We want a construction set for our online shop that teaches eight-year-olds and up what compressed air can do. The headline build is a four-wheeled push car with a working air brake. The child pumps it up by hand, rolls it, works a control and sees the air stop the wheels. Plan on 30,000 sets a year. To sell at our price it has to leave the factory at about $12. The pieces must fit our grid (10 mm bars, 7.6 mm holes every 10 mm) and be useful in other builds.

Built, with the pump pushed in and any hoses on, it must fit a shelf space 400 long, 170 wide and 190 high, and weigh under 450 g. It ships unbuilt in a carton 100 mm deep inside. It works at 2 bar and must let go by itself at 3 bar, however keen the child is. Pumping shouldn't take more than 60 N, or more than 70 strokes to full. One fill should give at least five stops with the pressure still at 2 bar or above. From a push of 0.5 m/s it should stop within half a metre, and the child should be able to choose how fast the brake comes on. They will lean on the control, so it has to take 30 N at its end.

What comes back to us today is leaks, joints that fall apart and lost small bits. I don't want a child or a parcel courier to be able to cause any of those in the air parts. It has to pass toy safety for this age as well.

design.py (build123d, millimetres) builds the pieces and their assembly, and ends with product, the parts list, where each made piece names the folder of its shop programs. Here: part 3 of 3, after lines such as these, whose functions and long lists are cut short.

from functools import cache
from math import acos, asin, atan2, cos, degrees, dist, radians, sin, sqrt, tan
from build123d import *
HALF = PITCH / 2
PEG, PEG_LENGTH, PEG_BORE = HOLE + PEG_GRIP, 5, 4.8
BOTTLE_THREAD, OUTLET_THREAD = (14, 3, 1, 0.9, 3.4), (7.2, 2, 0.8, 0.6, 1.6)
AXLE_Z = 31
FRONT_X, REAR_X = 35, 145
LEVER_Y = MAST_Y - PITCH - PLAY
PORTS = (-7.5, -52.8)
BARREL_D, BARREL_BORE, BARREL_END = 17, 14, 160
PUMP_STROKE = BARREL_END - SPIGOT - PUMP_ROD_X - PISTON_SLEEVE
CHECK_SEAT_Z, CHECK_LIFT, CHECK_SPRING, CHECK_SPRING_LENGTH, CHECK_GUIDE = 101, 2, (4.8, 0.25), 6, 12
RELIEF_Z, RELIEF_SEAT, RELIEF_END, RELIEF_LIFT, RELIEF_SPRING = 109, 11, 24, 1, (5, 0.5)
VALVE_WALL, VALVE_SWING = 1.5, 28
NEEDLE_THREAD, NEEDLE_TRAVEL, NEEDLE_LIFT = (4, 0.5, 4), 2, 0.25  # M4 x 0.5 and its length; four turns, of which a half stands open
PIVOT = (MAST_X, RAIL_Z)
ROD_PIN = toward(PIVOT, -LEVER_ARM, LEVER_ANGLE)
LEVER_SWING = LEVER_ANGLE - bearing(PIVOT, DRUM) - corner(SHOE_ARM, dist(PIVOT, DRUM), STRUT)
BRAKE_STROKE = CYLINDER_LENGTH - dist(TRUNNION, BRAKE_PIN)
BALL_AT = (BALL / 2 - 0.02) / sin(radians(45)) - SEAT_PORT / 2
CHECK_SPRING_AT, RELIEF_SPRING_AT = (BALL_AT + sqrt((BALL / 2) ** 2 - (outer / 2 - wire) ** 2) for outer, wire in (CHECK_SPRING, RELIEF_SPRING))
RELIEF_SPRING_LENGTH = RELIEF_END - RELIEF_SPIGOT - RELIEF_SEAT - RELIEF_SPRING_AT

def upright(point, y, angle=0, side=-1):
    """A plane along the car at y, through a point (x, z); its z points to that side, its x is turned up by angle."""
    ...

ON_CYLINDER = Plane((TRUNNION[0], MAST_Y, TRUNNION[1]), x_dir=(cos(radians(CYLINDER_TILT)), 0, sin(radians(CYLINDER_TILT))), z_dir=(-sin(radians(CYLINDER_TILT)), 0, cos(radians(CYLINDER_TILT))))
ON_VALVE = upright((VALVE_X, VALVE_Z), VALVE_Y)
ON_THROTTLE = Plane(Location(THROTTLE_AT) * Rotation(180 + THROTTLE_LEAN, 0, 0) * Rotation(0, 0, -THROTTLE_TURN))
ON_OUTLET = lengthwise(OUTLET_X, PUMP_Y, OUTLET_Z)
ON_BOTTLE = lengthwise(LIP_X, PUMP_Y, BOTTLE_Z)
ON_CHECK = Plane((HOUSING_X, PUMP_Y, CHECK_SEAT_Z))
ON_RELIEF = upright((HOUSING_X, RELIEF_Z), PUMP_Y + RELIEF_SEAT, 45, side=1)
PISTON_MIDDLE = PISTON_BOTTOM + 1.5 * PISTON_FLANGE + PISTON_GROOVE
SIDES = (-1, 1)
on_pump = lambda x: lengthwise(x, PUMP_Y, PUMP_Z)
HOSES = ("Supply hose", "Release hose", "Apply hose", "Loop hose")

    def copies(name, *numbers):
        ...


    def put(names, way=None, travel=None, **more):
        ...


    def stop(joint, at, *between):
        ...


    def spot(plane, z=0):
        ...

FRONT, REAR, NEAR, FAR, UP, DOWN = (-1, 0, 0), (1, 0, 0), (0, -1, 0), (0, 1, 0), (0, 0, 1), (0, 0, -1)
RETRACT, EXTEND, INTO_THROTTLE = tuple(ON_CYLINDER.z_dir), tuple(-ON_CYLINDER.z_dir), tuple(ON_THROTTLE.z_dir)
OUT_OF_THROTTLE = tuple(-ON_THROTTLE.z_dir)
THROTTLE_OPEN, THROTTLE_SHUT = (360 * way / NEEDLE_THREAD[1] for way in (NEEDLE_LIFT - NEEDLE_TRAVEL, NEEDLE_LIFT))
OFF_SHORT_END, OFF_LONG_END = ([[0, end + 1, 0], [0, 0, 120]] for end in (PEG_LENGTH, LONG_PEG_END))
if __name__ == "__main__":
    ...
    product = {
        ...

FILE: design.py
        "joints": [
            {"name": "front wheels", "type": "hinge", "on": "chassis", "moves": "front axle", "at": [FRONT_X, 0, AXLE_Z], "axis": FAR},
            {"name": "rear wheels", "type": "hinge", "on": "chassis", "moves": "rear axle", "at": [REAR_X, 0, AXLE_Z], "axis": FAR},
            {"name": "trunnion", "type": "hinge", "on": "chassis", "moves": "cylinder", "at": spot(ON_CYLINDER), "axis": FAR},
            {"name": "brake", "type": "slide", "on": "cylinder", "moves": "piston", "at": spot(ON_CYLINDER, PISTON_MIDDLE), "axis": RETRACT, "range": [0, BRAKE_STROKE]},
            {"name": "brake lever", "type": "hinge", "on": "chassis", "moves": "lever", "at": spot(upright(PIVOT, LEVER_Y)), "axis": FAR},
            # The plunger can also turn about its axis
            {"name": "pump", "type": "slide", "on": "chassis", "moves": "plunger", "at": spot(on_pump(BARREL_END)), "axis": REAR, "range": [0, PUMP_STROKE], "holds_by": "hand"},
            {"name": "valve", "type": "hinge", "on": "chassis", "moves": "rotor", "at": spot(ON_VALVE), "axis": FAR, "range": [-VALVE_SWING, VALVE_SWING], "holds_by": ["Valve pad-1", "Valve plate-1"]},
            {"name": "throttle", "type": "screw", "on": "chassis", "moves": "needle", "at": spot(ON_THROTTLE), "axis": INTO_THROTTLE, "pitch": NEEDLE_THREAD[1], "range": [THROTTLE_OPEN, THROTTLE_SHUT],
             "holds_by": ["Needle seal-1", "Throttle body-1"]},
            {"name": "check valve", "type": "slide", "on": "chassis", "moves": "check ball", "at": spot(ON_CHECK, BALL_AT), "axis": UP, "range": [0, CHECK_LIFT], "holds_by": "load"},
            {"name": "relief valve", "type": "slide", "on": "chassis", "moves": "relief ball", "at": spot(ON_RELIEF, BALL_AT), "axis": FAR, "range": [0, RELIEF_LIFT], "holds_by": "load"},
        ],
        "loops": [{"between": ["piston", "lever"], "at": spot(upright(ROD_PIN, LEVER_Y + HALF)), "axis": FAR}],
        "stops": [
            stop("brake", 0, "Piston rod", "Gland"), stop("brake", BRAKE_STROKE, "Brake shoe", "Brake ring"),
            stop("pump", 0, "Pump handle", "Pump cap"), stop("pump", PUMP_STROKE, "Pump piston", "Pump cap"),
            *[stop("valve", side * VALVE_SWING, "Valve lever", "Valve body") for side in SIDES],
            stop("throttle", THROTTLE_OPEN, "Throttle needle", "Throttle body"), stop("throttle", THROTTLE_SHUT, "Throttle knob", "Throttle body"),
            stop("check valve", 0, "Ball-1", "Pump barrel"), stop("check valve", CHECK_LIFT, "Ball-1", "Pump head"),
            stop("relief valve", 0, "Ball-2", "Pump head"), stop("relief valve", RELIEF_LIFT, "Ball-2", "Relief plug"),
        ],
        "springs": [
            {"copy": "Check spring-1", "from": ["check ball", spot(ON_CHECK, CHECK_SPRING_AT)], "to": ["chassis", spot(ON_CHECK, CHECK_SPRING_AT + CHECK_SPRING_LENGTH)]},
            {"copy": "Relief spring-1", "from": ["relief ball", spot(ON_RELIEF, RELIEF_SPRING_AT)], "to": ["chassis", spot(ON_RELIEF, RELIEF_SPRING_AT + RELIEF_SPRING_LENGTH)]},
        ],
        # Supply: air from the hand pump, 2 bar in work and 3 bar at the relief valve; there is no electric part.
        # Bottle > nozzle > supply hose > valve. Valve > apply hose > throttle > loop hose > under the piston. Valve > release hose > above the piston.
        # The upright valve lever shuts all three ports and stops the cylinder.
        # These two hoses are pushed onto the cylinder's nipples like the others, and flex as it swings
        "bends": [["Release hose-1", "Cylinder barrel-1"], ["Loop hose-1", "Cylinder barrel-1"]],
        # The piston's ring face of 50 mm2 pulls 10 N at 2 bar and 15 N at 3 bar; the greased lips drag with 1.2 and 1.7 N.
        # The speed is that with the throttle about half a turn open, as it stands.
        "drives": [{"joint": "brake", "by": ["Cylinder barrel-1", "Piston rod-1"], "rated": 8.8, "peak": 13, "speed": 50}],
        "rolls": {"along": FRONT, "wheels": [["front wheels", "Tyre-1"], ["front wheels", "Tyre-2"], ["rear wheels", "Tyre-3"], ["rear wheels", "Tyre-4"]]},
        "order": [
            put("Side frame-1"),
            put(copies("Wheel axle", 1, 2), NEAR, 140),
            put("Sprocket-1", FAR, 120),
            {"group": "drum", "steps": [put("Pulley-1"), put("Brake ring-1", FAR, 10)]},
            put("@drum", FAR, 90),
            put("Sprocket-2", FAR, 50),
            put("Side frame-2", FAR, 40),
            put("Long rod-2", REAR, 15),
            put("Socket rod-1", REAR, 15),
            put("Short peg-9", NEAR, 15),
            put("Socket rod-2", NEAR, 15),
            put("Short peg-8", NEAR, 15),
            {"group": "ram", "steps": [put("Piston rod-1"), put("Piston seal-1", EXTEND, 55), put("Piston seal-2", RETRACT, 10)]},
            {"group": "cylinder unit", "steps": [
                put("Cylinder barrel-1"), put("@ram", EXTEND, 25), put("Gland-1", EXTEND, 50), put("Rod seal-1", EXTEND, 50), put("Cylinder cap-1", EXTEND, 55), put("Rod end-1", EXTEND, 15)]},
            {"group": "lever unit", "steps": [
                put("Rod-3"), put("Blue peg-1", NEAR, 15), put("Blue peg-3", FAR, 15), put("Link-3", NEAR, 15), put("Blue peg-2", FAR, 25), put("Brake shoe-1", FAR, 25),
                put("Blue peg-4", FAR, 15), put("Link-4", FAR, 15), put(copies("Snap pin", 1, 2), FAR, 20)]},
            {"group": "mast unit", "steps": [
                put("Long rod-3"), put(copies("Short peg", 3, 4, 5), NEAR, 15), put(copies("Short peg", 6, 7), FAR, 15),
                put(["Corner converter-1", "Flat rod-1"], NEAR, 15), put(["Corner converter-2", "Flat rod-2"], FAR, 15),
                put(copies("Long peg", 1, 2), NEAR, 15), put(copies("Long peg", 3, 4), FAR, 15),
                put("Rod-1", NEAR, 15), put("Rod-2", FAR, 15), put("Brace-1", NEAR, 15), put("Brace-2", FAR, 15), put("Twin converter-1", NEAR, 15), put("Twin converter-2", FAR, 15),
                put("@cylinder unit", FRONT, 40), put("Trunnion axle-1", NEAR, 60), put("Axle collar-1", FAR, 15), put("@lever unit", NEAR, 40)]},
            put("@mast unit", path=[[0, -PEG_LENGTH - 1, 0], [-40, 0, 0], [0, 0, 80]]),
            put(copies("Short peg", 1, 2), FRONT, 15),
            put("Long rod-1", FRONT, 15),
            put(copies("Blue peg", 5, 6), path=OFF_LONG_END),
            put("Square frame-1", path=OFF_SHORT_END),
            put(copies("Blue peg", 7, 8), FAR, 15),
            {"group": "plunger unit", "steps": [put("Pump piston-1"), put("Pump seal-1", FRONT, 15), put("Pump nose-1", FRONT, 10), put("Pump rod-1", REAR, 15)]},
            {"group": "nozzle unit", "steps": [put("Nozzle-1"), put("Nozzle seal-1", REAR, 10)]},
            {"group": "barrel unit", "steps": [put("Pump barrel-1"), put("Ball-1", UP, 15), put("Check spring-1", UP, 15)]},
            {"group": "pump unit", "steps": [
                put("Pump head-1"), put("@barrel unit", DOWN, 40), put("Ball-2", FAR, 20), put("Relief spring-1", FAR, 20), put("Relief plug-1", FAR, 15),
                put("@plunger unit", REAR, 100), put("Pump cap-1", REAR, 40), put("@nozzle unit", FRONT, 15),
                put("Outlet nut-1", path=[[-8, 0, 0], [-30, 0, 0]], lead=OUTLET_THREAD[1], at=spot(ON_OUTLET)),
                put("Ring bracket-1", UP, 30), put("Gasket-1", REAR, 20),
                put("Bottle-1", path=[[13, 0, 0], [50, 0, 0]], lead=BOTTLE_THREAD[1], at=spot(ON_BOTTLE)), put("Pump handle-1", REAR, 20)]},
            put("@pump unit", path=OFF_SHORT_END),
            put(copies("Blue peg", 9, 10), FAR, 20),
            put("Square frame-2", FAR, 20),
            put(copies("Blue peg", 11, 12, 13, 14), FAR, 15),
            put(copies("Link", 1, 2), FAR, 15),
            put(copies("Long peg", 5, 6), NEAR, 15),
            {"group": "valve unit", "steps": [put("Valve body-1"), put("Valve lever-1", FAR, 15), put("Valve pad-1", FAR, 15), put("Valve plate-1", FAR, 15)]},
            put("@valve unit", NEAR, 25),
            *[{"group": f"wheel {n}", "steps": [put(f"Wheel-{n}"), put(f"Tyre-{n}", way, 25)]} for n, way in enumerate(2 * (FAR, NEAR), 1)],
            *[put(f"@wheel {n}", way, 25) for n, way in enumerate(2 * (NEAR, FAR), 1)],
            # The hoses are led round the car and pushed onto their nipples, also those of the throttle
            *[put(f"{name}-1", in_place="threaded") for name in HOSES],

            {"group": "needle unit", "steps": [put("Throttle needle-1"), put("Needle seal-1", INTO_THROTTLE, 10)]},
            {"group": "throttle unit", "steps": [
                put("Throttle body-1"), put("@needle unit", INTO_THROTTLE, 25), put("Throttle seat-1", INTO_THROTTLE, 10), put("Throttle knob-1", OUT_OF_THROTTLE, 15)]},
            put("@throttle unit", OUT_OF_THROTTLE, 20),
        ],
        "show": [
            {"move": {"throttle": THROTTLE_SHUT}, "seconds": 0.3},
            {"move": {"throttle": 0}, "seconds": 0.3},
            *2 * [{"move": {"pump": PUMP_STROKE, "check valve": 0}, "seconds": 0.5}, {"move": {"pump": 0, "check valve": CHECK_LIFT}, "seconds": 0.5}],
            {"move": {"roll": 150, "check valve": 0}, "seconds": 1.2},
            {"move": {"valve": VALVE_SWING, "roll": 180}, "seconds": 0.4},
            {"move": {"brake": BRAKE_STROKE, "roll": 200}, "seconds": 0.8},
            {"move": {"valve": -VALVE_SWING}, "seconds": 0.6},
            {"move": {"brake": 0}, "seconds": 0.6},
            {"move": {"valve": 0}, "seconds": 0.3},
        ],
        "spec": {
            "grams": 370,
            "loads": [{"in": "Bottle-1", "bar": 3}, {"in": "Cylinder barrel-1", "bar": 3}, {"joint": "pump", "newtons": 46}, {"joint": "valve", "newtons": 30}],
            "work": [{"drive": "brake", "by": "fluid", "out": "brake lever", "travel": round(LEVER_SWING), "newtons": 300, "rated": 8.8}],
            "flows": [
                {"of": "air", "bar": 3, "in": spot(ON_BOTTLE, 5), "out": list(ON_CYLINDER.from_local_coords((-HALF - 1, 0, port))), "open": {"valve": side * VALVE_SWING, "throttle": THROTTLE_OPEN}, "shut": {"valve": 0}, "bore": 0.6}
                for side, port in zip(SIDES, PORTS)
            ],
        },
    }
